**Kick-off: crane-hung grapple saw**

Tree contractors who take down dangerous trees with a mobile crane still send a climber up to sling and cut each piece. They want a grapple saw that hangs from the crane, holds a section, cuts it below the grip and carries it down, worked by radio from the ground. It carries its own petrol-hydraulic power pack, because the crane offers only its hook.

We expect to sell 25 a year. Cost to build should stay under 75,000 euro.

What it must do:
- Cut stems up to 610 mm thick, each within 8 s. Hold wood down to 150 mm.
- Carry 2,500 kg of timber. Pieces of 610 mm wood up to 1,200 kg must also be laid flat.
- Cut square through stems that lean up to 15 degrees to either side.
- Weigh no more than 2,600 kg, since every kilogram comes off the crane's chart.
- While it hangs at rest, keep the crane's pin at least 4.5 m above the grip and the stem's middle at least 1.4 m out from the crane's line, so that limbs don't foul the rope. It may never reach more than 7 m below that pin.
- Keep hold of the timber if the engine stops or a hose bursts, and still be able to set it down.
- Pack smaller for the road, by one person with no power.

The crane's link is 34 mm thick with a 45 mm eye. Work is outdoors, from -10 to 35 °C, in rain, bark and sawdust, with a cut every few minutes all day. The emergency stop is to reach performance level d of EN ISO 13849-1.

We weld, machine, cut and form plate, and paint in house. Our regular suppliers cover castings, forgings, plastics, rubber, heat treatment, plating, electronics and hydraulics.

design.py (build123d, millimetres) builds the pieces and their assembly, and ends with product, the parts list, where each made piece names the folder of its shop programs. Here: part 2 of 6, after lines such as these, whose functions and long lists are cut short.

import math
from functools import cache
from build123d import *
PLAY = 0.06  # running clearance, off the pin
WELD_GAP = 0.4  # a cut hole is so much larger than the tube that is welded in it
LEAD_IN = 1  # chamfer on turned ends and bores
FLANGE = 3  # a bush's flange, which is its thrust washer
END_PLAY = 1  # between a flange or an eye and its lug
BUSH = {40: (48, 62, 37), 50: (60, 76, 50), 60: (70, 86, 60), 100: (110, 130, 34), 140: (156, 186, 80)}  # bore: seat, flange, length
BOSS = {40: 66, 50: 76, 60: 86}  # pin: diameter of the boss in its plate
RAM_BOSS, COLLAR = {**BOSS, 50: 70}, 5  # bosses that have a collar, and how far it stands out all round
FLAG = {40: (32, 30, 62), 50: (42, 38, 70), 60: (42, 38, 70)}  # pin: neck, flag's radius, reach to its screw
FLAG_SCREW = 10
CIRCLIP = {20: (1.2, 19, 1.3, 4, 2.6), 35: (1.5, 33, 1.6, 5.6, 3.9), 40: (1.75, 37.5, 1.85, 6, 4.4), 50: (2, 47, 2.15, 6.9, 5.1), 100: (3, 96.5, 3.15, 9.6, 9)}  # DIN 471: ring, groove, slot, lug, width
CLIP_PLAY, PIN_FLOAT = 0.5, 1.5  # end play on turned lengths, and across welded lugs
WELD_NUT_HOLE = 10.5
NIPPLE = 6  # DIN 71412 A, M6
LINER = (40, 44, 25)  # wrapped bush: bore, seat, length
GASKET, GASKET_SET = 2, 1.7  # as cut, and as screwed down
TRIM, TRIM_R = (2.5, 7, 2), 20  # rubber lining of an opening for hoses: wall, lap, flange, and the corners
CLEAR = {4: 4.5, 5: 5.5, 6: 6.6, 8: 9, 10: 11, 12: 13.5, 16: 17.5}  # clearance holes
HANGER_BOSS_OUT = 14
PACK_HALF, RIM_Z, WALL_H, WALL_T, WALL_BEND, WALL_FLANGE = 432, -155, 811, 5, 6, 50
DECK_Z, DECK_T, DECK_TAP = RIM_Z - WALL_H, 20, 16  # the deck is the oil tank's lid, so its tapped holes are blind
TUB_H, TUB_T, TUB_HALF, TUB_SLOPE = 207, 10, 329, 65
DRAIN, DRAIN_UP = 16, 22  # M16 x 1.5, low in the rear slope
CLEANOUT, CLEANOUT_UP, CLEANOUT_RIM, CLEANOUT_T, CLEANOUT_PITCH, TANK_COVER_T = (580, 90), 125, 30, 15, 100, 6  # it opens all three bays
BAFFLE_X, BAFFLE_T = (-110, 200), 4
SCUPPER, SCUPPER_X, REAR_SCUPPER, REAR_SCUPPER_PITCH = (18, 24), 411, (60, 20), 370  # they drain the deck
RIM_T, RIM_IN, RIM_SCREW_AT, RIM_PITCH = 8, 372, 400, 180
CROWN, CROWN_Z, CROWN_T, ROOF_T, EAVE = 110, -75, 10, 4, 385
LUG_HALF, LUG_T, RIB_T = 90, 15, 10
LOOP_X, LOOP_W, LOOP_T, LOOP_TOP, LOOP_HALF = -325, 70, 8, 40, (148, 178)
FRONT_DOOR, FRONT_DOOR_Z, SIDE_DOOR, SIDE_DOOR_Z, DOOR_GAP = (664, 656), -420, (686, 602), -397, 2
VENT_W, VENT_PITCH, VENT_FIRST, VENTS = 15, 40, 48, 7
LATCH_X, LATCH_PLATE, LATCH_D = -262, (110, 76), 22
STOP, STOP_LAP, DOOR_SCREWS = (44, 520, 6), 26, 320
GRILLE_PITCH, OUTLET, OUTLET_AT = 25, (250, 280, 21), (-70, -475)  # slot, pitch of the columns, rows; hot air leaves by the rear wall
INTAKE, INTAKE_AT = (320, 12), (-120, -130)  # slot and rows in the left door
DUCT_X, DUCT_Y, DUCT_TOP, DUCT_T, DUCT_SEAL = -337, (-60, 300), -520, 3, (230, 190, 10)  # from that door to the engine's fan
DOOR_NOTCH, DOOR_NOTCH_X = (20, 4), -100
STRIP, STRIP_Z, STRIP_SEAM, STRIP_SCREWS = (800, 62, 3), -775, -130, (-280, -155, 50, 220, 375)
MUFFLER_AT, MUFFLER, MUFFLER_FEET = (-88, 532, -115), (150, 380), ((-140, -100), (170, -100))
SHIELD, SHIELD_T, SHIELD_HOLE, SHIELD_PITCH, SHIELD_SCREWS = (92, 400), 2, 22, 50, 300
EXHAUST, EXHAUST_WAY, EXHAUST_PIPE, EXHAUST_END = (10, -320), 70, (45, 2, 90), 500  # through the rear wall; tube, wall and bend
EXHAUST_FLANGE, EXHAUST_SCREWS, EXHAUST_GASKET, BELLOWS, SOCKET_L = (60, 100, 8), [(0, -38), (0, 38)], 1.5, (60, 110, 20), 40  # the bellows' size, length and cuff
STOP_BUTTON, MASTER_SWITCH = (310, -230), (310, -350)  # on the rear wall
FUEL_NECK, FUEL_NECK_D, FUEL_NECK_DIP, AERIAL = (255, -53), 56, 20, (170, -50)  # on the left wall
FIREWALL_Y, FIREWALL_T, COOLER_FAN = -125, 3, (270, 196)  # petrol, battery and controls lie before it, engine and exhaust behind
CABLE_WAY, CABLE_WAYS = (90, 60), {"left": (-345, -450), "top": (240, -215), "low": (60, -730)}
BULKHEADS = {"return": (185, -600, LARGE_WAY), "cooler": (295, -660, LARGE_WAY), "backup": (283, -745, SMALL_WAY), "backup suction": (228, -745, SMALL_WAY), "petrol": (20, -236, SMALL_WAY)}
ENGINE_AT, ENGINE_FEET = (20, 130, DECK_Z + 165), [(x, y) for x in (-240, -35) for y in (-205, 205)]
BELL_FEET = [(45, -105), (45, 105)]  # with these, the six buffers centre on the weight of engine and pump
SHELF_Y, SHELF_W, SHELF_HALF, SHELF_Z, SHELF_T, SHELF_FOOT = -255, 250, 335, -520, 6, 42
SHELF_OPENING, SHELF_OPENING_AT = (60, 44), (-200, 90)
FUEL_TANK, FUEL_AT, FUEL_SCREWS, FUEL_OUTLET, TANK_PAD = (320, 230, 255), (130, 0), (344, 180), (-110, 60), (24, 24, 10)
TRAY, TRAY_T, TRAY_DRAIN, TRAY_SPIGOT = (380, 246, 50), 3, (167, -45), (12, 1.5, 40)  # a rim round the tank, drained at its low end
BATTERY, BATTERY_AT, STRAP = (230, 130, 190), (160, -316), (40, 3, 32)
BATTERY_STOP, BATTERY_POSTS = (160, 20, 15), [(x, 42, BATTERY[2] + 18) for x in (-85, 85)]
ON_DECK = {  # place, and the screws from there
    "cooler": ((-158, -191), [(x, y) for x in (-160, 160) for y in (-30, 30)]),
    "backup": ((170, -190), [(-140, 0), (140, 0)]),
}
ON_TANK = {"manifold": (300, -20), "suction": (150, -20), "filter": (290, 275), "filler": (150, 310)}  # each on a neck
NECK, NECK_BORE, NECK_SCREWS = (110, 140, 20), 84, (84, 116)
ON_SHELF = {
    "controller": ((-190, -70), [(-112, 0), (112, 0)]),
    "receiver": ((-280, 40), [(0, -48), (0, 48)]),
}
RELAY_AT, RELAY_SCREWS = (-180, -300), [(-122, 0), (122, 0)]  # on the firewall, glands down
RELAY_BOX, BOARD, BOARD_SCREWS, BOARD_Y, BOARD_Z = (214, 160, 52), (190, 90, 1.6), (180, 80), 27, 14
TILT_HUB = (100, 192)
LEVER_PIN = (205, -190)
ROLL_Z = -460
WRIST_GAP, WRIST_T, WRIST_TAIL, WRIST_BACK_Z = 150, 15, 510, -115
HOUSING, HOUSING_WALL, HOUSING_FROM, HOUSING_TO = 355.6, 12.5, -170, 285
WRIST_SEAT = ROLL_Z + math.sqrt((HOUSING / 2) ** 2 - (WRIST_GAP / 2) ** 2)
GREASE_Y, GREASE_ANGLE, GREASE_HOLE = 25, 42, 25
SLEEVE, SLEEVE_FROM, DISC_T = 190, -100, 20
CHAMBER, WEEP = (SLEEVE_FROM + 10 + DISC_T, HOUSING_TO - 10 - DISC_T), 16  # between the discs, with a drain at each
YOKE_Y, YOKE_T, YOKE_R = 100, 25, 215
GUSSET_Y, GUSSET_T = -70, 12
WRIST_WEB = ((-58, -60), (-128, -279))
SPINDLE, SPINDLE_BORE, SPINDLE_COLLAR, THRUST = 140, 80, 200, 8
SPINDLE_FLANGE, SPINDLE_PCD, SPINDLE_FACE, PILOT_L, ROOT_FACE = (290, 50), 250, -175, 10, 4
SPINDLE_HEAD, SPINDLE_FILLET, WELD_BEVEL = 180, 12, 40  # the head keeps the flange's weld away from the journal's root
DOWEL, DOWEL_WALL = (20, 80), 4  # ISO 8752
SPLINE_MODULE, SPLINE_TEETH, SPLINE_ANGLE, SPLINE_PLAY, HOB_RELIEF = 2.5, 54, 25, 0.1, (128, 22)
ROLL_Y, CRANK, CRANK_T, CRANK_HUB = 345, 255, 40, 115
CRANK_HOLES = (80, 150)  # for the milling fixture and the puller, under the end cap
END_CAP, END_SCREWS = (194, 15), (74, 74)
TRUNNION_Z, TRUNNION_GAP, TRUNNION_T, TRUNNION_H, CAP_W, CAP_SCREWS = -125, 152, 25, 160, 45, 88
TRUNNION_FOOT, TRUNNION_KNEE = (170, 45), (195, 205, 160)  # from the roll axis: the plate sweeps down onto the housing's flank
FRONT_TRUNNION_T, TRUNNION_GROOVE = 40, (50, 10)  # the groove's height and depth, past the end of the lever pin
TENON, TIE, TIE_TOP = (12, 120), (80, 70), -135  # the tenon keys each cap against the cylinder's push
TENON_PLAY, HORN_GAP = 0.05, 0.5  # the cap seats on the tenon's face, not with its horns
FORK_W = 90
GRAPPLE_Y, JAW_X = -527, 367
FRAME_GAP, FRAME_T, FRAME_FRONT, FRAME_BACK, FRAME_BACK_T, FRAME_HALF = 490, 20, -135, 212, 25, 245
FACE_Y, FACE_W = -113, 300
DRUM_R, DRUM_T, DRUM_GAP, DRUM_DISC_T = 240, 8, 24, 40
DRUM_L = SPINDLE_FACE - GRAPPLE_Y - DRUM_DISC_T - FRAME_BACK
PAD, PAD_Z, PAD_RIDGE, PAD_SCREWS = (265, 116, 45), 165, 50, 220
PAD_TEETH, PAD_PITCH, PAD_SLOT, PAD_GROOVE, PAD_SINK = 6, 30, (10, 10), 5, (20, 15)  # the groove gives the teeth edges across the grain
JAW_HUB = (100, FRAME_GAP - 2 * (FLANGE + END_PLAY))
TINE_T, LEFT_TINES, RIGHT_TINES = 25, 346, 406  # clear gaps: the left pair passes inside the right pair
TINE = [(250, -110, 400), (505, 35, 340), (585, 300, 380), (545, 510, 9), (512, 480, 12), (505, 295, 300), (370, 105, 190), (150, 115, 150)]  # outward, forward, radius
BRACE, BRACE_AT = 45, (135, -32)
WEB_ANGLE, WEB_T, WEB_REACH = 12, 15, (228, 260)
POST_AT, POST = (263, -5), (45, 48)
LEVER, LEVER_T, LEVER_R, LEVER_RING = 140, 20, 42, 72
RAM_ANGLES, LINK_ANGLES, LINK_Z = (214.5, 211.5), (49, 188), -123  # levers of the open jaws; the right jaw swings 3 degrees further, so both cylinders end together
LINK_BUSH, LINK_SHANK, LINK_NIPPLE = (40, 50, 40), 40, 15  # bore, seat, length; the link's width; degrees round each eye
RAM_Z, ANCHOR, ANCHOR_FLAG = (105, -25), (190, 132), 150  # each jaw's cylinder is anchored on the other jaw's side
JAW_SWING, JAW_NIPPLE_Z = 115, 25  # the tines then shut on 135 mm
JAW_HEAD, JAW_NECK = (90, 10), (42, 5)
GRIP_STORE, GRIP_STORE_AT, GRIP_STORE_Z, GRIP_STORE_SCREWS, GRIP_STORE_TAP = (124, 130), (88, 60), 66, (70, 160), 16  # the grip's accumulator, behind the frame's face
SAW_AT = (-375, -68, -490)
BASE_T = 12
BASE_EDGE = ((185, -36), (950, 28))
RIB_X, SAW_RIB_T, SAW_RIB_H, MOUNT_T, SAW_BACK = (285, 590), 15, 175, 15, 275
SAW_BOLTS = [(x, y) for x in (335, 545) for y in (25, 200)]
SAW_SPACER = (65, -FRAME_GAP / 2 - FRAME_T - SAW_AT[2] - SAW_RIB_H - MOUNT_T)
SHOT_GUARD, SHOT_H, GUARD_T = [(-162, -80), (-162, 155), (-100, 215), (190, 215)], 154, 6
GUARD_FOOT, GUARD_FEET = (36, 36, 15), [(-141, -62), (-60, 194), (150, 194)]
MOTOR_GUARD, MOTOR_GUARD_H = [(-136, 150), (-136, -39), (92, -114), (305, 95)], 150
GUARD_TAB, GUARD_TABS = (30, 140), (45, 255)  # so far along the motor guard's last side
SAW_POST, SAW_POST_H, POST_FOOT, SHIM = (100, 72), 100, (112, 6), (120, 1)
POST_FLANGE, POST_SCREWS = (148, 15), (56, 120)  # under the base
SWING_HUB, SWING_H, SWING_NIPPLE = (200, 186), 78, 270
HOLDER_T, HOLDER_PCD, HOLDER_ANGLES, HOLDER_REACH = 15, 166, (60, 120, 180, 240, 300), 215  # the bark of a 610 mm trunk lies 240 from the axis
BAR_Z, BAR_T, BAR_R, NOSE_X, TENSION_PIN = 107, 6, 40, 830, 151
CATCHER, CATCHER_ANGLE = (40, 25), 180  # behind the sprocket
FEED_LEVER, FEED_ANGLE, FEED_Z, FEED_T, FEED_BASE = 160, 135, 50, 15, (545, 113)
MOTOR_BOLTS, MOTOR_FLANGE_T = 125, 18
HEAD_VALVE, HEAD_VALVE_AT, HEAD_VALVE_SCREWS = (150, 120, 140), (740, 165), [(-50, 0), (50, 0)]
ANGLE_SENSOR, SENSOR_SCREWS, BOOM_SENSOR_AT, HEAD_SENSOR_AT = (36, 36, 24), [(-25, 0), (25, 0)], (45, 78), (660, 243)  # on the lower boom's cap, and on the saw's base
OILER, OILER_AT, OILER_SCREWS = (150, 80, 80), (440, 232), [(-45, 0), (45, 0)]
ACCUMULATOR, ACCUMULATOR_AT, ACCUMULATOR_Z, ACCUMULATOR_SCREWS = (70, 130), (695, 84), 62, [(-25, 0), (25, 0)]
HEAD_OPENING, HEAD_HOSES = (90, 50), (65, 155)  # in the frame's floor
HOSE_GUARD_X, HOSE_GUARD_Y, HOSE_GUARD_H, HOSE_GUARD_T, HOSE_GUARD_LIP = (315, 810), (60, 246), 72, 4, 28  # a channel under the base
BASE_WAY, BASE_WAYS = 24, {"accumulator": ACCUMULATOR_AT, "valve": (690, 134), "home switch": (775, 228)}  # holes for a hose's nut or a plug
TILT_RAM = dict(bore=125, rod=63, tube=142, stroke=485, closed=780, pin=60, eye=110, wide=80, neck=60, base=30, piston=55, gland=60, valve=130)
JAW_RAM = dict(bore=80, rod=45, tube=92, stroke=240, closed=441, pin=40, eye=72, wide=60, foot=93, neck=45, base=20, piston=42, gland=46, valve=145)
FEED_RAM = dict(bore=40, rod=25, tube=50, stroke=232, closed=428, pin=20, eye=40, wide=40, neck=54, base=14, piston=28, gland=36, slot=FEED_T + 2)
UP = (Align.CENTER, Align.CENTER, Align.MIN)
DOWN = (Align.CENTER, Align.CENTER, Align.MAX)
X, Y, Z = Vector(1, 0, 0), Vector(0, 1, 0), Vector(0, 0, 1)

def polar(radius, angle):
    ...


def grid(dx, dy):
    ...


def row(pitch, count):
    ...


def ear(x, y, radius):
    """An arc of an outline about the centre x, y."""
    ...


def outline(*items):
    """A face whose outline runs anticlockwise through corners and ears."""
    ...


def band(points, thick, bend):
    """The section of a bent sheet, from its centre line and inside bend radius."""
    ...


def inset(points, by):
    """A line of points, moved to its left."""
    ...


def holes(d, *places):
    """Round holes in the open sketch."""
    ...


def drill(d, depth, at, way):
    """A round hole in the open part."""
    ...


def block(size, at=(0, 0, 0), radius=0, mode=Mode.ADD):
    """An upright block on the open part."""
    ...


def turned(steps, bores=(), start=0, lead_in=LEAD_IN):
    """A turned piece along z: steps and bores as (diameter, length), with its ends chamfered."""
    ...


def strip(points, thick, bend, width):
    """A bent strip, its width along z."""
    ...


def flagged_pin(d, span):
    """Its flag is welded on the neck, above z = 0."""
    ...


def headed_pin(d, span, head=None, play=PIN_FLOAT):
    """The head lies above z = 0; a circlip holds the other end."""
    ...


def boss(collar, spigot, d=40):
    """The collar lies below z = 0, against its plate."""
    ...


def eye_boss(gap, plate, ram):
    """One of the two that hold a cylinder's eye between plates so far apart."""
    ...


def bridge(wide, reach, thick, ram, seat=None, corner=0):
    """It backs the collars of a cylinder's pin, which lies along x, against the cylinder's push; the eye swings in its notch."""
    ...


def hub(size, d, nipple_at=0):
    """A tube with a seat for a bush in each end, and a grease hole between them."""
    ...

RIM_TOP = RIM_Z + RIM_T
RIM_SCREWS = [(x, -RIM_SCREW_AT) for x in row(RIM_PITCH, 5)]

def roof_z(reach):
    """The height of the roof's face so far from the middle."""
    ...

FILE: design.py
def make_roof_lug():
    with BuildPart() as piece:
        with BuildSketch():
            add(outline((-LUG_HALF, CROWN_Z), (LUG_HALF, CROWN_Z), (LUG_HALF, 30), ear(0, 0, 60), (-LUG_HALF, 30)))
            holes(BOSS[40] + WELD_GAP, (0, 0))
        extrude(amount=LUG_T)
    return piece.part


def make_roof_boss():
    return boss(HANGER_BOSS_OUT, LUG_T)


def make_roof_loop():
    top, foot = LOOP_HALF
    with BuildPart() as piece:
        add(strip([(-foot, RIM_TOP), (-top, LOOP_TOP), (top, LOOP_TOP), (foot, RIM_TOP)], LOOP_T, 12, LOOP_W))
        for side in (-1, 1):  # the feet are cut to the roof's slope
            leg = Plane(origin=(side * foot, RIM_TOP, 0), x_dir=Z * side, z_dir=(side * (LOOP_TOP - RIM_TOP), foot - top, 0))
            up = leg.y_dir.Y
            ends = [(side * w, (roof_z(-LOOP_X - w) - RIM_TOP + LOOP_T / 2 * leg.z_dir.Y) / up) for w in (-LOOP_W, LOOP_W)]
            with BuildSketch(leg):
                Polygon(*ends, *[(u, -40 * up) for u, _ in ends[::-1]], align=None)
            extrude(amount=LOOP_T, both=True, mode=Mode.SUBTRACT)
    return piece.part


# ================================================================ power pack: body
def wall(opening=None, height=0):
    """Its outer face is y = 0, and its top z = 0."""
    half, bent = PACK_HALF - WALL_T, WALL_BEND + WALL_T
    narrow = PACK_HALF - bent - 2
    with BuildPart() as piece:
        extrude(Plane.YZ * band([(WALL_FLANGE, -WALL_T / 2), (WALL_T / 2, -WALL_T / 2), (WALL_T / 2, -WALL_H)], WALL_T, WALL_BEND), narrow, both=True)
        block((2 * half, WALL_T, WALL_H - bent - 2), (0, WALL_T / 2, -WALL_H))
        with BuildSketch():
            for side in (-1, 1):
                Polygon((side * narrow, bent + 1.9), (side * narrow, WALL_FLANGE), (side * (PACK_HALF - WALL_FLANGE - 0.1), WALL_FLANGE), align=None)
            with Locations(*[(x, PACK_HALF + y) for x, y in RIM_SCREWS]):
                Circle(WELD_NUT_HOLE / 2)
        extrude(amount=-WALL_T, mode=Mode.SUBTRACT)
        if opening:
            with BuildSketch(Plane.XZ):
                with Locations((0, height)):
                    RectangleRounded(opening[0] + 2 * DOOR_GAP, opening[1] + 2 * DOOR_GAP, 6)
            extrude(amount=-WALL_T, mode=Mode.SUBTRACT)
    return piece.part


def make_front_wall():
    return wall(FRONT_DOOR, FRONT_DOOR_Z)


def scuppers(size, places):
    """Notches in the foot of the open wall."""
    with Locations(*[(x, 0, -WALL_H) for x in places]):
        Box(size[0], 4 * WALL_T, size[1], align=UP, mode=Mode.SUBTRACT)


def make_side_wall():
    with BuildPart() as piece:
        add(wall(SIDE_DOOR, SIDE_DOOR_Z))
        scuppers(SCUPPER, row(2 * SCUPPER_X, 2))  # one on each side of the firewall
        for x in STRIP_SCREWS:
            drill(5, WALL_T, (x, 0, STRIP_Z), Y)
    return piece.part


def make_left_wall():
    with BuildPart() as piece:
        add(make_side_wall())
        for d, (x, z) in ((FUEL_NECK_D + WELD_GAP, FUEL_NECK), (22.3, AERIAL)):
            drill(d, WALL_T, (x, 0, z), Y)
    return piece.part


MUFFLER_SCREWS = [(-MUFFLER_AT[0] - x, MUFFLER_AT[2] + z - RIM_Z) for x, z in MUFFLER_FEET]


def make_rear_wall():
    with BuildPart() as piece:
        add(wall())
        scuppers(REAR_SCUPPER, row(REAR_SCUPPER_PITCH, 3))
        with BuildSketch(Plane.XZ):
            with Locations(OUTLET_AT):
                with GridLocations(OUTLET[1], GRILLE_PITCH, 2, OUTLET[2]):
                    SlotOverall(OUTLET[0], VENT_W)
            with Locations(STOP_BUTTON, MASTER_SWITCH):
                Circle(22.3 / 2)
            with Locations((-EXHAUST[0], EXHAUST[1] - RIM_Z)):
                Circle(EXHAUST_WAY / 2)
            with Locations(*MUFFLER_SCREWS):
                Circle(WELD_NUT_HOLE / 2)
        extrude(amount=-WALL_T, mode=Mode.SUBTRACT)
    return piece.part


def make_vent_door():
    with BuildPart() as piece:
        with BuildSketch():
            RectangleRounded(*FRONT_DOOR, 4)
            for k in range(VENTS):
                out = VENT_FIRST + k * VENT_PITCH
                length = 2 * out - 36
                with Locations((0, out), (0, -out)):
                    SlotOverall(length, VENT_W, mode=Mode.SUBTRACT)
                with Locations((out, 0)):
                    SlotOverall(length, VENT_W, rotation=90, mode=Mode.SUBTRACT)
                gap = LATCH_PLATE[1] / 2 + 14 if out + VENT_W > -LATCH_X - LATCH_PLATE[0] / 2 else 0
                with Locations(*[(-out, y) for y in (row(length / 2 + gap, 2) if gap else [0])]):
                    SlotOverall(length / 2 - gap if gap else length, VENT_W, rotation=90, mode=Mode.SUBTRACT)
            holes(LATCH_D + 0.3, (LATCH_X, 0))
        extrude(amount=WALL_T)
    return piece.part


DOOR_SCREW_X = STOP_LAP / 2 - SIDE_DOOR[0] / 2


def make_side_door():
    with BuildPart() as piece:
        with BuildSketch():
            RectangleRounded(*SIDE_DOOR, 4)
            holes(CLEAR[6], *[(DOOR_SCREW_X, y) for y in row(DOOR_SCREWS, 2)])
            with Locations(*[(DOOR_NOTCH_X, y) for y in row(SIDE_DOOR[1], 2)]):
                Rectangle(DOOR_NOTCH[0], 2 * DOOR_NOTCH[1], mode=Mode.SUBTRACT)
        extrude(amount=WALL_T)
    return piece.part


def make_intake_door():
    with BuildPart() as piece:
        add(make_side_door())
        with BuildSketch():
            with Locations(INTAKE_AT):
                with GridLocations(0, GRILLE_PITCH, 1, INTAKE[1]):
                    SlotOverall(INTAKE[0], VENT_W)
        extrude(amount=WALL_T, mode=Mode.SUBTRACT)
    return piece.part


DUCT_MOUTH = WALL_T + 1 - PACK_HALF


def make_intake_duct():
    """It stands on the deck, and is open to the left door."""
    x, front, back = DUCT_X - DUCT_T / 2, DUCT_Y[0] + DUCT_T / 2, DUCT_Y[1] - DUCT_T / 2
    with BuildPart() as piece:
        extrude(band([(DUCT_MOUTH, front), (x, front), (x, back), (DUCT_MOUTH, back)], DUCT_T, 4), DUCT_TOP - DECK_Z - DUCT_T)
        drill(DUCT_SEAL[1], DUCT_T, (DUCT_X, ENGINE_AT[1], ENGINE_AT[2] - DECK_Z), -X)
        block((SCUPPER[0], 4 * DUCT_T, 10), (DUCT_MOUTH + 25, back, 0), mode=Mode.SUBTRACT)  # rain runs out here
    return piece.part


def make_duct_top():
    with BuildPart() as piece:
        block((DUCT_X - DUCT_MOUTH, DUCT_Y[1] - DUCT_Y[0], DUCT_T), radius=3)
    return piece.part


def make_duct_seal():
    with BuildPart() as piece:
        with BuildSketch():
            Circle(DUCT_SEAL[0] / 2)
            holes(DUCT_SEAL[1], (0, 0))
        extrude(amount=DUCT_SEAL[2])
    return piece.part


def make_firewall():
    inside, flange, eave, rib = PACK_HALF - WALL_T, RIM_Z - WALL_T, RIM_IN - 3, -FIREWALL_Y + FIREWALL_T / 2
    under = lambda x: roof_z(x) - 2 * ROOF_T
    half = [(inside, DECK_Z), (inside, flange - 8), (inside - 8, flange), (eave, flange), (eave, under(eave)), (rib + 14, under(rib + 14)), (rib + 14, CROWN_Z - 35), (rib - 14, CROWN_Z - 35), (rib - 14, under(rib))]
    with BuildPart() as piece:
        with BuildSketch():
            add(outline(*half, *[(-x, z) for x, z in half[::-1]]))
            holes(COOLER_FAN[0], (ON_DECK["cooler"][0][0], DECK_Z + COOLER_FAN[1]))
            holes(WELD_NUT_HOLE, *[(RELAY_AT[0] + x, RELAY_AT[1] + z) for x, z in RELAY_SCREWS])
            for x, z, d in BULKHEADS.values():
                holes(d, (x, z))
            with Locations(*CABLE_WAYS.values()):
                RectangleRounded(*CABLE_WAY, TRIM_R, mode=Mode.SUBTRACT)
        extrude(amount=FIREWALL_T)
    return piece.part


def make_door_stop():
    with BuildPart() as piece:
        with BuildSketch():
            with Locations((STOP_LAP - STOP[0] / 2, 0)):
                RectangleRounded(*STOP[:2], 3)
            holes(6, *[(STOP_LAP / 2, y) for y in row(DOOR_SCREWS, 2)])
        extrude(amount=STOP[2])
    return piece.part


def side_strip(start, end):
    with BuildPart() as piece:
        with BuildSketch():
            with Locations(((start + end) / 2, 0)):
                RectangleRounded(end - start, STRIP[1], 4)
            holes(CLEAR[5], *[(x, 0) for x in STRIP_SCREWS if start < x < end])
        extrude(amount=STRIP[2])
    return piece.part


def make_side_strip():
    return side_strip(STRIP_SEAM + DOOR_GAP, STRIP[0] / 2)


def make_short_strip():
    return side_strip(-STRIP[0] / 2, STRIP_SEAM - DOOR_GAP)


def make_stow_hook():
    return strip([(75, -4), (0, -4), (-60, -108)], 8, 12, 52)


TUB_FLAP = (TUB_H - TUB_T) / math.sin(math.radians(TUB_SLOPE))
CLEANOUT_SCREWS = [(x, y) for x in row(CLEANOUT_PITCH, 7) for y in row(CLEANOUT[1] + CLEANOUT_RIM, 2)] + [(x, 0) for x in row(CLEANOUT[0] + CLEANOUT_RIM, 2)]


def make_oil_tub():
    """The tank's floor. It and the four sides meet at their inner edges, and are welded tight in the open vees outside."""
    with BuildPart() as piece:
        Box(2 * TUB_HALF, 2 * TUB_HALF, TUB_T, align=UP)
    return piece.part


def make_tub_side():
    """The oil lies against z = 0."""
    rim = TUB_HALF + TUB_FLAP * math.cos(math.radians(TUB_SLOPE))
    with BuildPart() as piece:
        extrude(outline((-TUB_HALF, 0), (TUB_HALF, 0), (rim, TUB_FLAP), (-rim, TUB_FLAP)), TUB_T)
    return piece.part


def make_tub_rear_side():
    with BuildPart() as piece:
        add(make_tub_side())
        block((*CLEANOUT, TUB_T), (0, CLEANOUT_UP, 0), 20, Mode.SUBTRACT)
        drill(DRAIN, TUB_T, (0, DRAIN_UP, TUB_T), -Z)
    return piece.part


def cleanout_plate(thick, screw, opening=True):
    with BuildPart() as piece:
        with BuildSketch():
            RectangleRounded(CLEANOUT[0] + 2 * CLEANOUT_RIM, CLEANOUT[1] + 2 * CLEANOUT_RIM, 12)
            holes(screw, *CLEANOUT_SCREWS)
            if opening:
                RectangleRounded(*CLEANOUT, 20, mode=Mode.SUBTRACT)
        extrude(amount=thick)
    return piece.part


def make_cleanout_frame():
    """Welded all round, inside and out, so that no oil reaches its threads."""
    return cleanout_plate(CLEANOUT_T, 8)


def make_cleanout_gasket():
    return cleanout_plate(GASKET, CLEAR[8])


def make_cleanout_cover():
    return cleanout_plate(TANK_COVER_T, CLEAR[8], False)


def neck_plate(thick, screw):
    with BuildPart() as piece:
        with BuildSketch():
            RectangleRounded(*NECK[:2], 8)
            holes(NECK_BORE, (0, 0))
            holes(screw, *grid(*NECK_SCREWS))
        extrude(amount=thick)
    return piece.part


def make_tank_neck():
    """It lifts an opening of the tank clear of the deck's water. Welded all round, inside and out."""
    return neck_plate(NECK[2], 8)


def make_neck_gasket():
    return neck_plate(GASKET, CLEAR[8])


def make_baffle():
    with BuildPart() as piece:
        with BuildSketch():
            add(outline((-300, 0), (300, 0), (385, TUB_H - TUB_T - 25), (-385, TUB_H - TUB_T - 25)))
            with Locations((-220, 0), (220, 0)):
                Circle(45, mode=Mode.SUBTRACT)
        extrude(amount=BAFFLE_T)
    return piece.part


def screws_of(units):
    return [(x + dx, y + dy) for (x, y), screws in units.values() for dx, dy in screws]


BUFFER_HOLES = [(ENGINE_AT[0] + x, ENGINE_AT[1] + y) for x, y in ENGINE_FEET + BELL_FEET]
STRAP_HOLES = [(BATTERY_AT[0] + x, BATTERY_AT[1]) for x in row(BATTERY[0] + STRAP[2] + 14, 2)]
SHELF_HOLES = [(x, SHELF_Y + y) for x, y in grid(2 * (SHELF_HALF + SHELF_FOOT - 14), SHELF_W - 60)]
DECK_HOLES = screws_of(ON_DECK) + STRAP_HOLES + SHELF_HOLES


def make_deck():
    with BuildPart() as piece:
        with BuildSketch():
            RectangleRounded(2 * PACK_HALF, 2 * PACK_HALF, 4)
            holes(NECK_BORE, *ON_TANK.values())
        extrude(amount=DECK_T)
        for d, places in ((10, BUFFER_HOLES), (8, DECK_HOLES)):
            for x, y in places:
                drill(d, DECK_TAP, (x, y, DECK_T), -Z)
    return piece.part


def make_shelf():
    top, low, toe = SHELF_Z - DECK_Z - SHELF_T / 2, SHELF_T / 2, SHELF_HALF + SHELF_FOOT
    with BuildPart() as piece:
        extrude(Plane.XZ * band([(-toe, low), (-SHELF_HALF, low), (-SHELF_HALF, top), (SHELF_HALF, top), (SHELF_HALF, low), (toe, low)], SHELF_T, 8), SHELF_W / 2, both=True)
        for x, y in SHELF_HOLES:
            drill(CLEAR[8], SHELF_T, (x, y - SHELF_Y, 0), Z)
        for x, y in screws_of(ON_SHELF):
            drill(6, SHELF_T, (x, y, top - low), Z)
        block((*SHELF_OPENING, SHELF_T), (*SHELF_OPENING_AT, top - low), TRIM_R, Mode.SUBTRACT)
        drill(TRAY_SPIGOT[0] + WELD_GAP, SHELF_T, Vector(FUEL_AT) + TRAY_DRAIN + Z * (top - low), Z)
    return piece.part


def make_tray_rim():
    """Two of these, welded tight to the shelf and to each other, make a tray under the petrol tank and all its joints."""
    x, y = [(size - TRAY_T) / 2 for size in TRAY[:2]]
    return strip([(TRAY_T / 2 - x, -y), (x, -y), (x, y + TRAY_T / 2)], TRAY_T, 4, TRAY[2])


def make_tray_spigot():
    """It takes the drain hose, and is welded in flush with the tray's floor."""
    d, wall, length = TRAY_SPIGOT
    with BuildPart() as piece:
        Cylinder(d / 2, length, align=DOWN)
        Hole(d / 2 - wall)
    return piece.part


def make_tank_pad():
    """It takes a screw of the petrol tank, so that none goes through the tray's floor."""
    with BuildPart() as piece:
        block(TANK_PAD, radius=3)
        drill(6, TANK_PAD[2], (0, 0, 0), Z)
    return piece.part


def make_battery_strap():
    wide, thick, foot = STRAP
    x, top, low = BATTERY[0] / 2 + 4.5, BATTERY[2] + thick / 2, thick / 2
    with BuildPart() as piece:
        extrude(Plane.XZ * band([(-x - foot, low), (-x, low), (-x, top), (x, top), (x, low), (x + foot, low)], thick, 3), wide / 2, both=True)
        for hole, _ in STRAP_HOLES:
            drill(CLEAR[8], thick, (hole - BATTERY_AT[0], 0, 0), Z)
    return piece.part


def make_battery_stop():
    with BuildPart() as piece:
        Box(*BATTERY_STOP, align=UP)
    return piece.part


EXHAUST_PORT = (EXHAUST[0] - ENGINE_AT[0], 126, 216)
PIPE_FOOT = EXHAUST_GASKET + BELLOWS[1] - BELLOWS[2]
PIPE_RISE, PIPE_RUN = EXHAUST[1] - ENGINE_AT[2] - EXHAUST_PORT[2] - PIPE_FOOT, EXHAUST_END - ENGINE_AT[1] - EXHAUST_PORT[1]


def make_exhaust_pipe():
    """From the bellows on the engine to the muffler's socket. It is drawn without its lagging"""
    d, wall, bend = EXHAUST_PIPE
    with BuildPart() as piece:
        with BuildLine(Plane.YZ):
            FilletPolyline((0, 0), (0, PIPE_RISE), (PIPE_RUN, PIPE_RISE), radius=bend)
        with BuildSketch():
            Circle(d / 2)
            holes(d - 2 * wall, (0, 0))
        sweep()
    return piece.part


def make_heat_shield():
    reach, length = SHIELD
    corners = [polar(reach / math.cos(math.radians(15)), 15 + 30 * k) for k in range(6)]
    with BuildPart() as piece:
        extrude(Plane.YZ * band([(reach, -135), *corners, (-reach, -30)], SHIELD_T, 4), length / 2, both=True)
        for angle in range(30, 180, 30):
            way = Vector(0, *polar(1, angle))
            for x in row(SHIELD_PITCH, 7):
                screw = angle == 90 and abs(x) == SHIELD_SCREWS / 2
                drill(CLEAR[6] if screw else SHIELD_HOLE, 2 * SHIELD_T, X * x + way * (reach - SHIELD_T), way)
    return piece.part


def make_relay_board():
    with BuildPart() as piece:
        with BuildSketch():
            Rectangle(*BOARD[:2])
            holes(3.2, *grid(*BOARD_SCREWS))
        extrude(amount=BOARD[2])
    return piece.part


# ================================================================ wrist
WRIST_OUT = WRIST_GAP / 2 + WRIST_T
HOUSING_BORE = HOUSING - 2 * HOUSING_WALL
SLEEVE_L = HOUSING_TO - SLEEVE_FROM
CRANK_Y = ROLL_Y - CRANK_T / 2


def make_wrist_cheek():
    with BuildPart() as piece:
        with BuildSketch():
            add(outline(ear(0, 0, 70), (-150, WRIST_SEAT), (HOUSING_TO, WRIST_SEAT), (HOUSING_TO + 20, -255, 20), (WRIST_TAIL, -255, 20), (WRIST_TAIL, WRIST_BACK_Z, 8), (175, WRIST_BACK_Z, 80)))
            holes(TILT_HUB[0] + WELD_GAP, (0, 0))
            holes(RAM_BOSS[TILT_RAM["pin"]] + WELD_GAP, LEVER_PIN)
            holes(FLAG_SCREW, (LEVER_PIN[0] + FLAG[TILT_RAM["pin"]][2], LEVER_PIN[1]))
        extrude(amount=WRIST_T)
    return piece.part


def make_wrist_web():
    with BuildPart() as piece:
        Box(WRIST_GAP, math.dist(*WRIST_WEB), 10, align=(Align.CENTER, Align.MIN, Align.MAX))
    return piece.part


def make_roll_housing():
    """The room between its discs is primed before they go in, and waxed through its three holes after painting."""
    length = HOUSING_TO - HOUSING_FROM
    way = Vector(polar(1, GREASE_ANGLE))
    with BuildPart() as piece:
        with BuildSketch():
            Circle(HOUSING / 2)
            holes(HOUSING_BORE, (0, 0))
        extrude(amount=length)
        drill(GREASE_HOLE, 30, way * (HOUSING / 2) + Z * (HOUSING_TO - GREASE_Y), -way)  # for the grease gun
        for y in (CHAMBER[0] + WEEP, CHAMBER[1] - WEEP):
            drill(WEEP, 30, (0, -HOUSING / 2, HOUSING_TO - y), Y)
    return piece.part


def make_housing_disc():
    with BuildPart() as piece:
        with BuildSketch():
            Circle((HOUSING_BORE - WELD_GAP) / 2)
            holes(SLEEVE + WELD_GAP, (0, 0))
        extrude(amount=DISC_T)
    return piece.part


def make_spindle_sleeve():
    return hub((SLEEVE, SLEEVE_L), SPINDLE, SLEEVE_FROM + SLEEVE_L / 2 - GREASE_Y)


def make_wrist_yoke():
    top = WRIST_BACK_Z - ROLL_Z
    with BuildPart() as piece:
        with BuildSketch():
            add(outline(ear(0, 0, YOKE_R), (WRIST_OUT + 16, top), (-WRIST_OUT - 16, top)))
            holes(HOUSING + WELD_GAP, (0, 0))
            Rectangle(2 * WRIST_OUT + WELD_GAP, top, align=(Align.CENTER, Align.MIN), mode=Mode.SUBTRACT)
        extrude(amount=YOKE_T)
    return piece.part


def make_wrist_gusset():
    with BuildPart() as piece:
        with BuildSketch():
            add(outline((WRIST_OUT, 100), (140, 100), (WRIST_OUT + 12, 365), (WRIST_OUT, 365)))
            holes(HOUSING + WELD_GAP, (0, 0))
        extrude(amount=GUSSET_T)
    return piece.part


def split_line(tenon, deep):
    """Where a trunnion's plate and cap meet, from below."""
    half = [(0, tenon / 2), (-deep, tenon / 2), (-deep, TRUNNION_H / 2)]
    return [(x, -y) for x, y in half[::-1]] + half


def trunnion_plate(thick):
    z, half, back = TRUNNION_Z - ROLL_Z, TRUNNION_H / 2, TIE_TOP - ROLL_Z
    with BuildPart() as piece:
        with BuildSketch():
            add(outline((WRIST_OUT, TRUNNION_FOOT[1]), TRUNNION_FOOT, TRUNNION_KNEE, *[(CRANK + x, z + y) for x, y in split_line(TENON[1] - TENON_PLAY, TENON[0])], (190, z + half, 30), (130, back, 30), (WRIST_OUT, back)))
            holes(HOUSING + WELD_GAP, (0, 0))
            holes(LINER[1], (CRANK, z))
        extrude(amount=thick)
        for y in row(CAP_SCREWS, 2):
            drill(12, 26, (CRANK, z + y, TRUNNION_T / 2), -X)
    return piece.part


def make_trunnion_plate():
    return trunnion_plate(TRUNNION_T)


def make_front_trunnion_plate():
    """The hardest-worked plate. Its groove clears the end of the tilt cylinder's pin, and the tools that bore its seat."""
    high, deep = TRUNNION_GROOVE
    with BuildPart() as piece:
        add(trunnion_plate(FRONT_TRUNNION_T))
        block((2 * CRANK, high, deep), (CRANK, LEVER_PIN[1] - ROLL_Z, FRONT_TRUNNION_T - deep), mode=Mode.SUBTRACT)
    return piece.part


def make_trunnion_cap():
    with BuildPart() as piece:
        with BuildSketch():
            add(outline((CAP_W, -TRUNNION_H / 2, 10), (CAP_W, TRUNNION_H / 2, 10), *split_line(TENON[1], TENON[0] - HORN_GAP)[::-1]))
            holes(LINER[1], (0, 0))
        extrude(amount=TRUNNION_T)
        for y in row(CAP_SCREWS, 2):
            drill(CLEAR[12], CAP_W, (CAP_W, y, TRUNNION_T / 2), -X)
    return piece.part


def make_trunnion_tie():
    with BuildPart() as piece:
        Box(*TIE, TRUNNION_GAP)
    return piece.part


def make_tilt_hub():
    return hub(TILT_HUB, 60)


def make_lever_boss():
    return eye_boss(WRIST_GAP, WRIST_T, TILT_RAM)


def make_lever_bridge():
    return bridge(WRIST_GAP, LEVER_PIN[1] - ROLL_Z, 40, TILT_RAM, HOUSING + WELD_GAP)


def make_lever_pin():
    return flagged_pin(TILT_RAM["pin"], 2 * WRIST_OUT)


SPINDLE_SHOULDER = SLEEVE_FROM - THRUST - CLIP_PLAY
SPINDLE_END = CRANK_Y + CRANK_T
SPINDLE_BOLTS = [polar(SPINDLE_PCD / 2, 30 * k) for k in range(12)]
SPINDLE_DOWELS = [polar(SPINDLE_PCD / 2, 45 + 90 * k) for k in range(4)]  # they carry the roll's torque
RING_FROM = HOUSING_TO + THRUST + CLIP_PLAY
SPLINE_R = SPLINE_MODULE * SPLINE_TEETH / 2


def spline_form(inner, outer, gap=False):
    """A tooth of the involute spline between two radii, about the x axis; or the gap between two teeth of the shaft, which has the play."""
    def half(radius):
        roll = [math.acos(SPLINE_R * math.cos(math.radians(SPLINE_ANGLE)) / r) for r in (SPLINE_R, radius)]
        lean = math.tan(roll[0]) - roll[0] - math.tan(roll[1]) + roll[1]
        return 90 / SPLINE_TEETH + math.degrees(SPLINE_PLAY / 2 / SPLINE_R - lean if gap else lean)

    flanks = [[polar(r, side * half(r)) for r in (inner, SPLINE_R, outer)[::side]] for side in (1, -1)]
    with BuildSketch(mode=Mode.PRIVATE) as form:
        with BuildLine():
            for flank, other in zip(flanks, flanks[::-1]):
                ThreePointArc(*flank)
                Line(flank[-1], other[0])
        make_face()
    return form.sketch


def make_spindle():
    """Its journal runs into its head through a ground fillet of parent metal."""
    start, journal, shoulder = SPINDLE_FACE - PILOT_L, SPINDLE - 2 * PLAY, SPINDLE_FACE + SPINDLE_FLANGE[1]
    gap = spline_form(SPLINE_R - 1.25 * SPLINE_MODULE, SPINDLE / 2 + 0.5, True)
    steps = [(journal, PILOT_L), (SPINDLE_HEAD, SPINDLE_FLANGE[1]), (journal, CRANK_Y - HOB_RELIEF[1] - shoulder), HOB_RELIEF, (journal, CRANK_T)]
    with BuildPart() as piece:
        add(turned(steps, [(SPINDLE_BORE, SPINDLE_END - start)], start))
        fillet(piece.edges().filter_by(GeomType.CIRCLE).filter_by_position(Axis.Z, shoulder - 1, shoulder + 1).sort_by(SortBy.RADIUS)[0], SPINDLE_FILLET)
        with BuildSketch(Plane.XY.offset(CRANK_Y)):
            with PolarLocations(0, SPLINE_TEETH, 180 / SPLINE_TEETH):
                add(gap)
        extrude(amount=CRANK_T, mode=Mode.SUBTRACT)
        for x, y in grid(*END_SCREWS):
            drill(12, 30, (x, y, SPINDLE_END), -Z)
    return piece.part


def make_spindle_flange():
    """Its bore is bevelled from both faces. The weld to the spindle's head fills both grooves, root to root; it is stress-relieved, ground flush with the faces and tested for cracks."""
    (outside, thick), bore = SPINDLE_FLANGE, SPINDLE_HEAD / 2
    groove, rim = (thick - ROOT_FACE) / 2, outside / 2
    mouth = bore + groove * math.tan(math.radians(WELD_BEVEL))
    with BuildPart() as piece:
        with BuildSketch(Plane.XZ):
            Polygon((mouth, 0), (rim - LEAD_IN, 0), (rim, LEAD_IN), (rim, thick - LEAD_IN), (rim - LEAD_IN, thick), (mouth, thick), (bore, thick - groove), (bore, groove), align=None)
        revolve(axis=Axis.Z)
        for d, places in ((CLEAR[16], SPINDLE_BOLTS), (DOWEL[0], SPINDLE_DOWELS)):
            for x, y in places:
                drill(d, thick, (x, y, thick), -Z)
    return piece.part

def make_spindle_collar():
    """A loose thrust ring, slid on over the finished journal. Its deep chamfer clears the spindle's fillet."""
    start = SPINDLE_FACE + SPINDLE_FLANGE[1]
    bore, rim, end = SPINDLE / 2 + 0.1, SPINDLE_COLLAR / 2, SPINDLE_SHOULDER
    with BuildPart() as piece:
        with BuildSketch(Plane.XZ):
            Polygon(
                (bore + SPINDLE_FILLET, start), (rim - LEAD_IN, start), (rim, start + LEAD_IN), (rim, end - LEAD_IN), (rim - LEAD_IN, end),
                (bore + LEAD_IN, end), (bore, end - LEAD_IN), (bore, start + SPINDLE_FILLET), align=None)
        revolve(axis=Axis.Z)
    return piece.part


def make_thrust_ring():
    return turned([(SPINDLE_COLLAR, CRANK_Y - RING_FROM)], [(SPINDLE + 0.2, CRANK_Y - RING_FROM)])


def make_roll_crank():
    minor = SPLINE_R - 0.9 * SPLINE_MODULE
    tooth = spline_form(minor - 0.5, SPINDLE / 2 + 0.3)
    with BuildPart() as piece:
        with BuildSketch():
            add(outline(ear(0, 0, CRANK_HUB), ear(CRANK, 0, 44), (172, 42, 30), (132, 165, 75)))
            holes(LINER[1], (CRANK, 0))
            holes(CLEAR[8], *grid(*CRANK_HOLES))
            holes(2 * minor, (0, 0))
            with PolarLocations(0, SPLINE_TEETH):
                add(tooth, mode=Mode.SUBTRACT)
        extrude(amount=CRANK_T)
    return piece.part


def make_end_cap():
    with BuildPart() as piece:
        with BuildSketch():
            Circle(END_CAP[0] / 2)
            holes(SPINDLE_BORE - 4, (0, 0))
            holes(CLEAR[12], *grid(*END_SCREWS))
        extrude(amount=END_CAP[1])
    return piece.part


def make_fork_pin():
    return headed_pin(40, FORK_W, play=CLIP_PLAY)


# ================================================================ grapple
SAW_HOLES = [(SAW_AT[0] + x, SAW_AT[1] + y) for x, y in SAW_BOLTS]


def frame_plate():
    half = [(262, FRAME_FRONT, 60), ear(JAW_X, 0, 70), (FRAME_HALF + 7, 116, 40), (FRAME_HALF, FRAME_BACK, 5)]
    with BuildSketch() as plan:
        add(outline(*half, *[(-x, *rest) for x, *rest in half[::-1]]))
        holes(BOSS[50] + WELD_GAP, (-JAW_X, 0), (JAW_X, 0))
    return plan.sketch


def make_frame_top():
    with BuildPart() as piece:
        extrude(frame_plate(), FRAME_T)
    return piece.part


def make_frame_floor():
    with BuildPart() as piece:
        with BuildSketch():
            add(frame_plate())
            holes(16, *SAW_HOLES)
            with Locations(HEAD_HOSES):
                RectangleRounded(*HEAD_OPENING, TRIM_R, mode=Mode.SUBTRACT)
        extrude(amount=FRAME_T)
    return piece.part


def make_frame_back():
    with BuildPart() as piece:
        Box(2 * FRAME_HALF - 10, FRAME_GAP, FRAME_BACK_T, align=UP)
    return piece.part


def make_frame_face():
    with BuildPart() as piece:
        with BuildSketch():
            Rectangle(FACE_W, FRAME_GAP)
            holes(12, *grid(PAD_SCREWS, 2 * PAD_Z))
        extrude(amount=FRAME_T)
        for x, y in grid(*GRIP_STORE_SCREWS):  # blind, from behind
            drill(8, GRIP_STORE_TAP, (GRIP_STORE_AT[0] + x, GRIP_STORE_AT[1] + y, 0), Z)
    return piece.part


def make_drum():
    with BuildPart() as piece:
        with BuildSketch():
            Circle(DRUM_R)
            holes(2 * (DRUM_R - DRUM_T), (0, 0))
            Polygon((0, 0), *[polar(2 * DRUM_R, turn - 90) for turn in row(DRUM_GAP, 2)], align=None, mode=Mode.SUBTRACT)  # hoses leave below
        extrude(amount=DRUM_L)
    return piece.part


def make_drum_disc():
    with BuildPart() as piece:
        with BuildSketch():
            Circle(DRUM_R)
            holes(SPINDLE, (0, 0))  # the spindle's pilot
            holes(16, *SPINDLE_BOLTS)
            holes(DOWEL[0], *SPINDLE_DOWELS)
        extrude(amount=DRUM_DISC_T)
    return piece.part


def make_grip_pad():
    length, high, thick = PAD
    rise = (high - PAD_RIDGE) / 2
    with BuildPart() as piece:
        extrude(Plane.YZ * outline((-high / 2, 0), (high / 2, 0), (high / 2, thick - rise), (PAD_RIDGE / 2, thick), (-PAD_RIDGE / 2, thick), (-high / 2, thick - rise)), length / 2, both=True)
        for x in row(PAD_PITCH, PAD_TEETH + 1):
            block((PAD_SLOT[0], high, PAD_SLOT[1]), (x, 0, thick - PAD_SLOT[1]), mode=Mode.SUBTRACT)
        block((length, PAD_SLOT[0], PAD_GROOVE), (0, 0, thick - PAD_GROOVE), mode=Mode.SUBTRACT)
        with Locations(*[(x, 0, thick) for x in row(PAD_SCREWS, 2)]):
            CounterBoreHole(CLEAR[12] / 2, PAD_SINK[0] / 2, PAD_SINK[1])
    return piece.part


def make_tine():
    with BuildPart() as piece:
        with BuildSketch():
            add(outline(ear(0, 0, 75), *TINE))
            holes(JAW_HUB[0] + WELD_GAP, (0, 0))
            holes(BRACE + WELD_GAP, BRACE_AT)
        extrude(amount=TINE_T)
    return piece.part


def jaw_web(gap, reach, up, ram_z):
    root, half = JAW_HUB[0] / 2, gap / 2
    side = [(root, half), (reach + 95, half), (reach + 95, half - 8), (reach, half - 40, 70)]
    with BuildPart() as piece:
        with BuildSketch():
            add(outline(*[(x, -y, *r) for x, y, *r in side], *side[::-1]))
            for z, span, deep in ((ram_z, RAM_SPAN, 14), (LINK_Z, LINK_SPAN, 36)):  # the levers pass here
                with Locations(*[(0, up * z + y) for y in row(span - LEVER_T, 2)]):
                    Rectangle(2 * (LEVER_RING + deep), LEVER_T + 1, mode=Mode.SUBTRACT)
        extrude(amount=WEB_T / 2, both=True)
    return piece.part


def make_left_jaw_web():
    return jaw_web(LEFT_TINES, WEB_REACH[0], 1, RAM_Z[0])


def make_right_jaw_web():
    return jaw_web(RIGHT_TINES, WEB_REACH[1], -1, RAM_Z[1])


def jaw_brace(gap):
    with BuildPart() as piece:
        Cylinder(BRACE / 2, gap + 2 * TINE_T)
    return piece.part


def make_left_jaw_brace():
    return jaw_brace(LEFT_TINES)


def make_right_jaw_brace():
    return jaw_brace(RIGHT_TINES)


def make_jaw_post():
    with BuildPart() as piece:
        Cylinder(POST[0] / 2, POST[1], align=UP)
    return piece.part


def make_jaw_hub():
    return hub(JAW_HUB, 50, JAW_NIPPLE_Z)


def make_jaw_lever():
    with BuildPart() as piece:
        with BuildSketch():
            add(outline(ear(0, 0, LEVER_RING), ear(LEVER, 0, LEVER_R)))
            holes(JAW_HUB[0] + WELD_GAP, (0, 0))
            holes(40, (LEVER, 0))
            holes(FLAG_SCREW, (LEVER - FLAG[40][2], 0))
        extrude(amount=LEVER_T / 2, both=True)
    return piece.part


def make_ram_lug():
    foot = FRAME_BACK - FRAME_BACK_T - ANCHOR[1]
    with BuildPart() as piece:
        with BuildSketch():
            add(outline(ear(0, 0, LEVER_R), (LEVER_R + 2, foot), (-135, foot), (-135, foot - 12)))
            holes(40, (0, 0))
            holes(FLAG_SCREW, polar(FLAG[40][2], ANCHOR_FLAG))
        extrude(amount=LEVER_T / 2, both=True)
    return piece.part


def jaw_point(side, angle):
    """Where a lever's pin stands in the frame; side is -1 on the left."""
    out, forward = polar(LEVER, angle)
    return Vector(side * (JAW_X + out), -forward)


LINK_L = (jaw_point(1, LINK_ANGLES[1]) - jaw_point(-1, LINK_ANGLES[0])).length


def make_timing_link():
    """If one jaw stalls it carries one cylinder's push: 130 kN in mid-stroke and 165 kN at most, which is 103 MPa in its hardened bushes."""
    half, thick = LINK_SHANK / 2, LINK_BUSH[2]
    with BuildPart() as piece:
        with BuildSketch():
            add(outline(ear(0, 0, LEVER_R), (90, -half, 100), (LINK_L - 90, -half, 100), ear(LINK_L, 0, LEVER_R), (LINK_L - 90, half, 100), (90, half, 100)))
            holes(LINK_BUSH[1], (0, 0), (LINK_L, 0))
        extrude(amount=thick)
        for x, turn in ((0, 180), (LINK_L, 0)):
            way = Vector(polar(1, turn + LINK_NIPPLE))
            drill(NIPPLE, LEVER_R, way * LEVER_R + (x, 0, thick / 2), -way)
    return piece.part


JAW_SPAN = FRAME_GAP + 2 * FRAME_T
RAM_SPAN, ANCHOR_SPAN, LINK_SPAN = [eye + 2 * (END_PLAY + LEVER_T) for eye in (JAW_RAM["wide"], JAW_RAM["foot"], LINK_BUSH[2])]


def make_jaw_pin():
    return headed_pin(50, JAW_SPAN, JAW_NECK)


def make_jaw_pin_head():
    with BuildPart() as piece:
        with BuildSketch():
            Circle(JAW_HEAD[0] / 2)
            holes(JAW_NECK[0] + 0.2, (0, 0))
        extrude(amount=JAW_HEAD[1])
    return piece.part


def make_ram_pin():
    return flagged_pin(40, RAM_SPAN)


def make_anchor_pin():
    return flagged_pin(40, ANCHOR_SPAN)


def make_link_pin():
    return flagged_pin(40, LINK_SPAN)


# ================================================================ saw
BASE_SCREWS = [(at[0] + x, at[1] + y) for at, screws in ((HEAD_VALVE_AT, HEAD_VALVE_SCREWS), (OILER_AT, OILER_SCREWS), (ACCUMULATOR_AT, ACCUMULATOR_SCREWS)) for x, y in screws] + GUARD_FEET
MOTOR_HOLES, MOTOR_Z = [(x, 0) for x in row(MOTOR_BOLTS, 2)], -BASE_T - POST_FLANGE[1]
SENSOR_AT = polar(FEED_LEVER, FEED_ANGLE)
HOSE_GUARD_SCREWS = [(x, y) for x in (HOSE_GUARD_X[0] + 45, HOSE_GUARD_X[1] - 45) for y in (HOSE_GUARD_Y[0] + 10 - HOSE_GUARD_LIP, HOSE_GUARD_Y[1] - 10 + HOSE_GUARD_LIP)]
HOLDER_SCREWS = [polar(HOLDER_PCD / 2, angle) for angle in HOLDER_ANGLES]
CATCHER_AT = HOLDER_SCREWS[HOLDER_ANGLES.index(CATCHER_ANGLE)]
SWING_Z = POST_FOOT[1] + FLANGE
HOLDER_Z = SWING_Z + SWING_H


def make_saw_base():
    with BuildPart() as piece:
        with BuildSketch():
            add(outline((-170, -88, 30), (-57, -165, 40), (110, -128, 20), BASE_EDGE[0], (*BASE_EDGE[1], 0), (850, 150, 30), (850, SAW_BACK, 5), (-85, SAW_BACK, 30), (-170, 175, 30)))
            holes(POST_FOOT[0] + WELD_GAP, (0, 0))
            holes(8, *grid(*POST_SCREWS), *HOSE_GUARD_SCREWS)
            holes(18, SENSOR_AT)
            holes(6, *[(HEAD_SENSOR_AT[0] + x, HEAD_SENSOR_AT[1] + y) for x, y in SENSOR_SCREWS])
            holes(BASE_WAY, *BASE_WAYS.values())
            holes(CLEAR[10], *BASE_SCREWS)
            holes(30, *SAW_BOLTS)  # for the key and the hoses
            with Locations(HEAD_VALVE_AT):
                SlotOverall(80, 50, rotation=90, mode=Mode.SUBTRACT)
        extrude(amount=BASE_T)
    return piece.part


def make_bar_guard():
    return strip([(-2.1, -2.1), (-34, -34), (-34, -72)], GUARD_T, 10, math.dist(*BASE_EDGE))


def make_saw_rib():
    slot = BAR_Z + BAR_T / 2
    with BuildPart() as piece:
        extrude(outline((0, 0), (SAW_BACK, 0), (SAW_BACK, SAW_RIB_H), (-50, SAW_RIB_H), (-50, slot + 18, 10), (172, slot + 18, 25), (172, 15, 15), (72, 15, 15), (72, slot - 18, 10), (0, slot - 18, 10)), SAW_RIB_T)
    return piece.part


def make_saw_end_plate():
    with BuildPart() as piece:
        extrude(outline((160, 0), (SAW_BACK - 10, 0), (SAW_BACK - 10, 110, 20), (200, SAW_RIB_H, 15), (160, SAW_RIB_H, 10)), BASE_T)
    return piece.part


def make_saw_mount():
    with BuildPart() as piece:
        with BuildSketch():
            add(outline((RIB_X[0] - 15, -55, 15), (RIB_X[1] + 30, -55, 15), (RIB_X[1] + 30, SAW_BACK, 15), (RIB_X[0] - 15, SAW_BACK, 15)))
            holes(CLEAR[16], *SAW_BOLTS)
            with Locations((HEAD_HOSES[0] - SAW_AT[0], HEAD_HOSES[1] - SAW_AT[1])):
                RectangleRounded(*HEAD_OPENING, TRIM_R, mode=Mode.SUBTRACT)
        extrude(amount=MOUNT_T)
    return piece.part


def make_saw_spacer():
    return turned([SAW_SPACER], [(CLEAR[16], SAW_SPACER[1])])


def make_shot_guard():
    with BuildPart() as piece:
        extrude(band(SHOT_GUARD, GUARD_T, 10), SHOT_H)
    return piece.part


def make_shot_guard_top():
    with BuildPart() as piece:
        with BuildSketch():
            add(outline(*[(*p, 10) for p in inset(SHOT_GUARD, GUARD_T / 2)[::-1]], (-125, -80, 10), (-15, 55, 60), (190, 90, 10)))
            holes(40, (-96, 57))
        extrude(amount=GUARD_T)
    return piece.part


def make_guard_foot():
    with BuildPart() as piece:
        with BuildSketch():
            Rectangle(*GUARD_FOOT[:2])
            holes(10, (0, 0))
        extrude(amount=GUARD_FOOT[2])
    return piece.part


def make_motor_guard():
    with BuildPart() as piece:
        extrude(band(MOTOR_GUARD, GUARD_T, 10), MOTOR_GUARD_H)
    return piece.part


def make_guard_tab():
    with BuildPart() as piece:
        block((*GUARD_TAB, GUARD_T), radius=3)
    return piece.part


def make_hose_guard():
    """It covers the saw motor's hoses from the valve to the motor guard. Its lips lie under z = 0, and its far end is folded up."""
    (start, end), (near, far), thick, bend = HOSE_GUARD_X, HOSE_GUARD_Y, HOSE_GUARD_T, 6
    top, low = -thick / 2, thick / 2 - HOSE_GUARD_H
    with BuildPart() as piece:
        extrude(Plane.YZ.offset(start) * band([(near - HOSE_GUARD_LIP, top), (near, top), (near, low), (far, low), (far, top), (far + HOSE_GUARD_LIP, top)], thick, bend), end - start, dir=X)
        flap = band([(end - thick, low), (end + bend + thick, low), (end + bend + thick, -thick)], thick, bend)
        extrude(Plane.XZ.offset(-(near + far) / 2) * flap, (far - near) / 2 - bend - thick, both=True)
        for x, y in HOSE_GUARD_SCREWS:
            drill(CLEAR[8], thick, (x, y, 0), -Z)
    return piece.part


CLIP_Z = HOLDER_Z + FLANGE + CLIP_PLAY + SHIM[1]


def make_saw_post():
    """It is screwed under the base, so that no weld draws its fits. The motor seats on its flange, and its foot is the swing hub's lower thrust face."""
    outside, bore = SAW_POST
    _, groove, slot, _, _ = CIRCLIP[outside]
    steps = [POST_FLANGE, (POST_FOOT[0], BASE_T + POST_FOOT[1]), (outside - PLAY, CLIP_Z - POST_FOOT[1]), (groove, slot), (outside - PLAY, SAW_POST_H - CLIP_Z - slot)]
    with BuildPart() as piece:
        add(turned(steps, [(bore, SAW_POST_H - MOTOR_Z)], MOTOR_Z))
        for d, places in ((CLEAR[8], grid(*POST_SCREWS)), (10, MOTOR_HOLES)):
            for x, y in places:
                drill(d, POST_FLANGE[1], (x, y, MOTOR_Z), Z)
    return piece.part


def make_swing_hub():
    rim, way = FEED_Z - FEED_T / 2 - SWING_Z, Vector(polar(1, SWING_NIPPLE))
    with BuildPart() as piece:
        add(turned([(SWING_HUB[0], rim), (SWING_HUB[1], SWING_H - rim)], [(BUSH[100][0], SWING_H)], SWING_Z))
        for x, y in HOLDER_SCREWS:
            drill(10, 24, (x, y, HOLDER_Z), -Z)
        mouth = way * (SWING_HUB[1] / 2) + Z * (SWING_Z + SWING_H / 2)
        drill(NIPPLE, 12, mouth, -way)
        drill(4, SWING_HUB[1] / 2, mouth, -way)  # on to the grease room between the bushes
    return piece.part


def make_feed_lever():
    with BuildPart() as piece:
        with BuildSketch():
            add(outline((55, -80), (112, -22, 30), ear(FEED_LEVER, 0, 20), (112, 22, 30), (55, 80)))
            holes(SWING_HUB[1] + WELD_GAP, (0, 0))
            holes(FEED_RAM["pin"], (FEED_LEVER, 0))
        extrude(amount=FEED_T)
    return piece.part


def make_feed_lug():
    reach = RIB_X[1] - FEED_BASE[0]
    with BuildPart() as piece:
        with BuildSketch():
            add(outline(ear(0, 0, 20), (reach, -75), (reach, 100)))
            holes(FEED_RAM["pin"], (0, 0))
        extrude(amount=FEED_T)
    return piece.part


def make_feed_pin():
    return headed_pin(FEED_RAM["pin"], FEED_RAM["wide"], (28, 4), CLIP_PLAY)
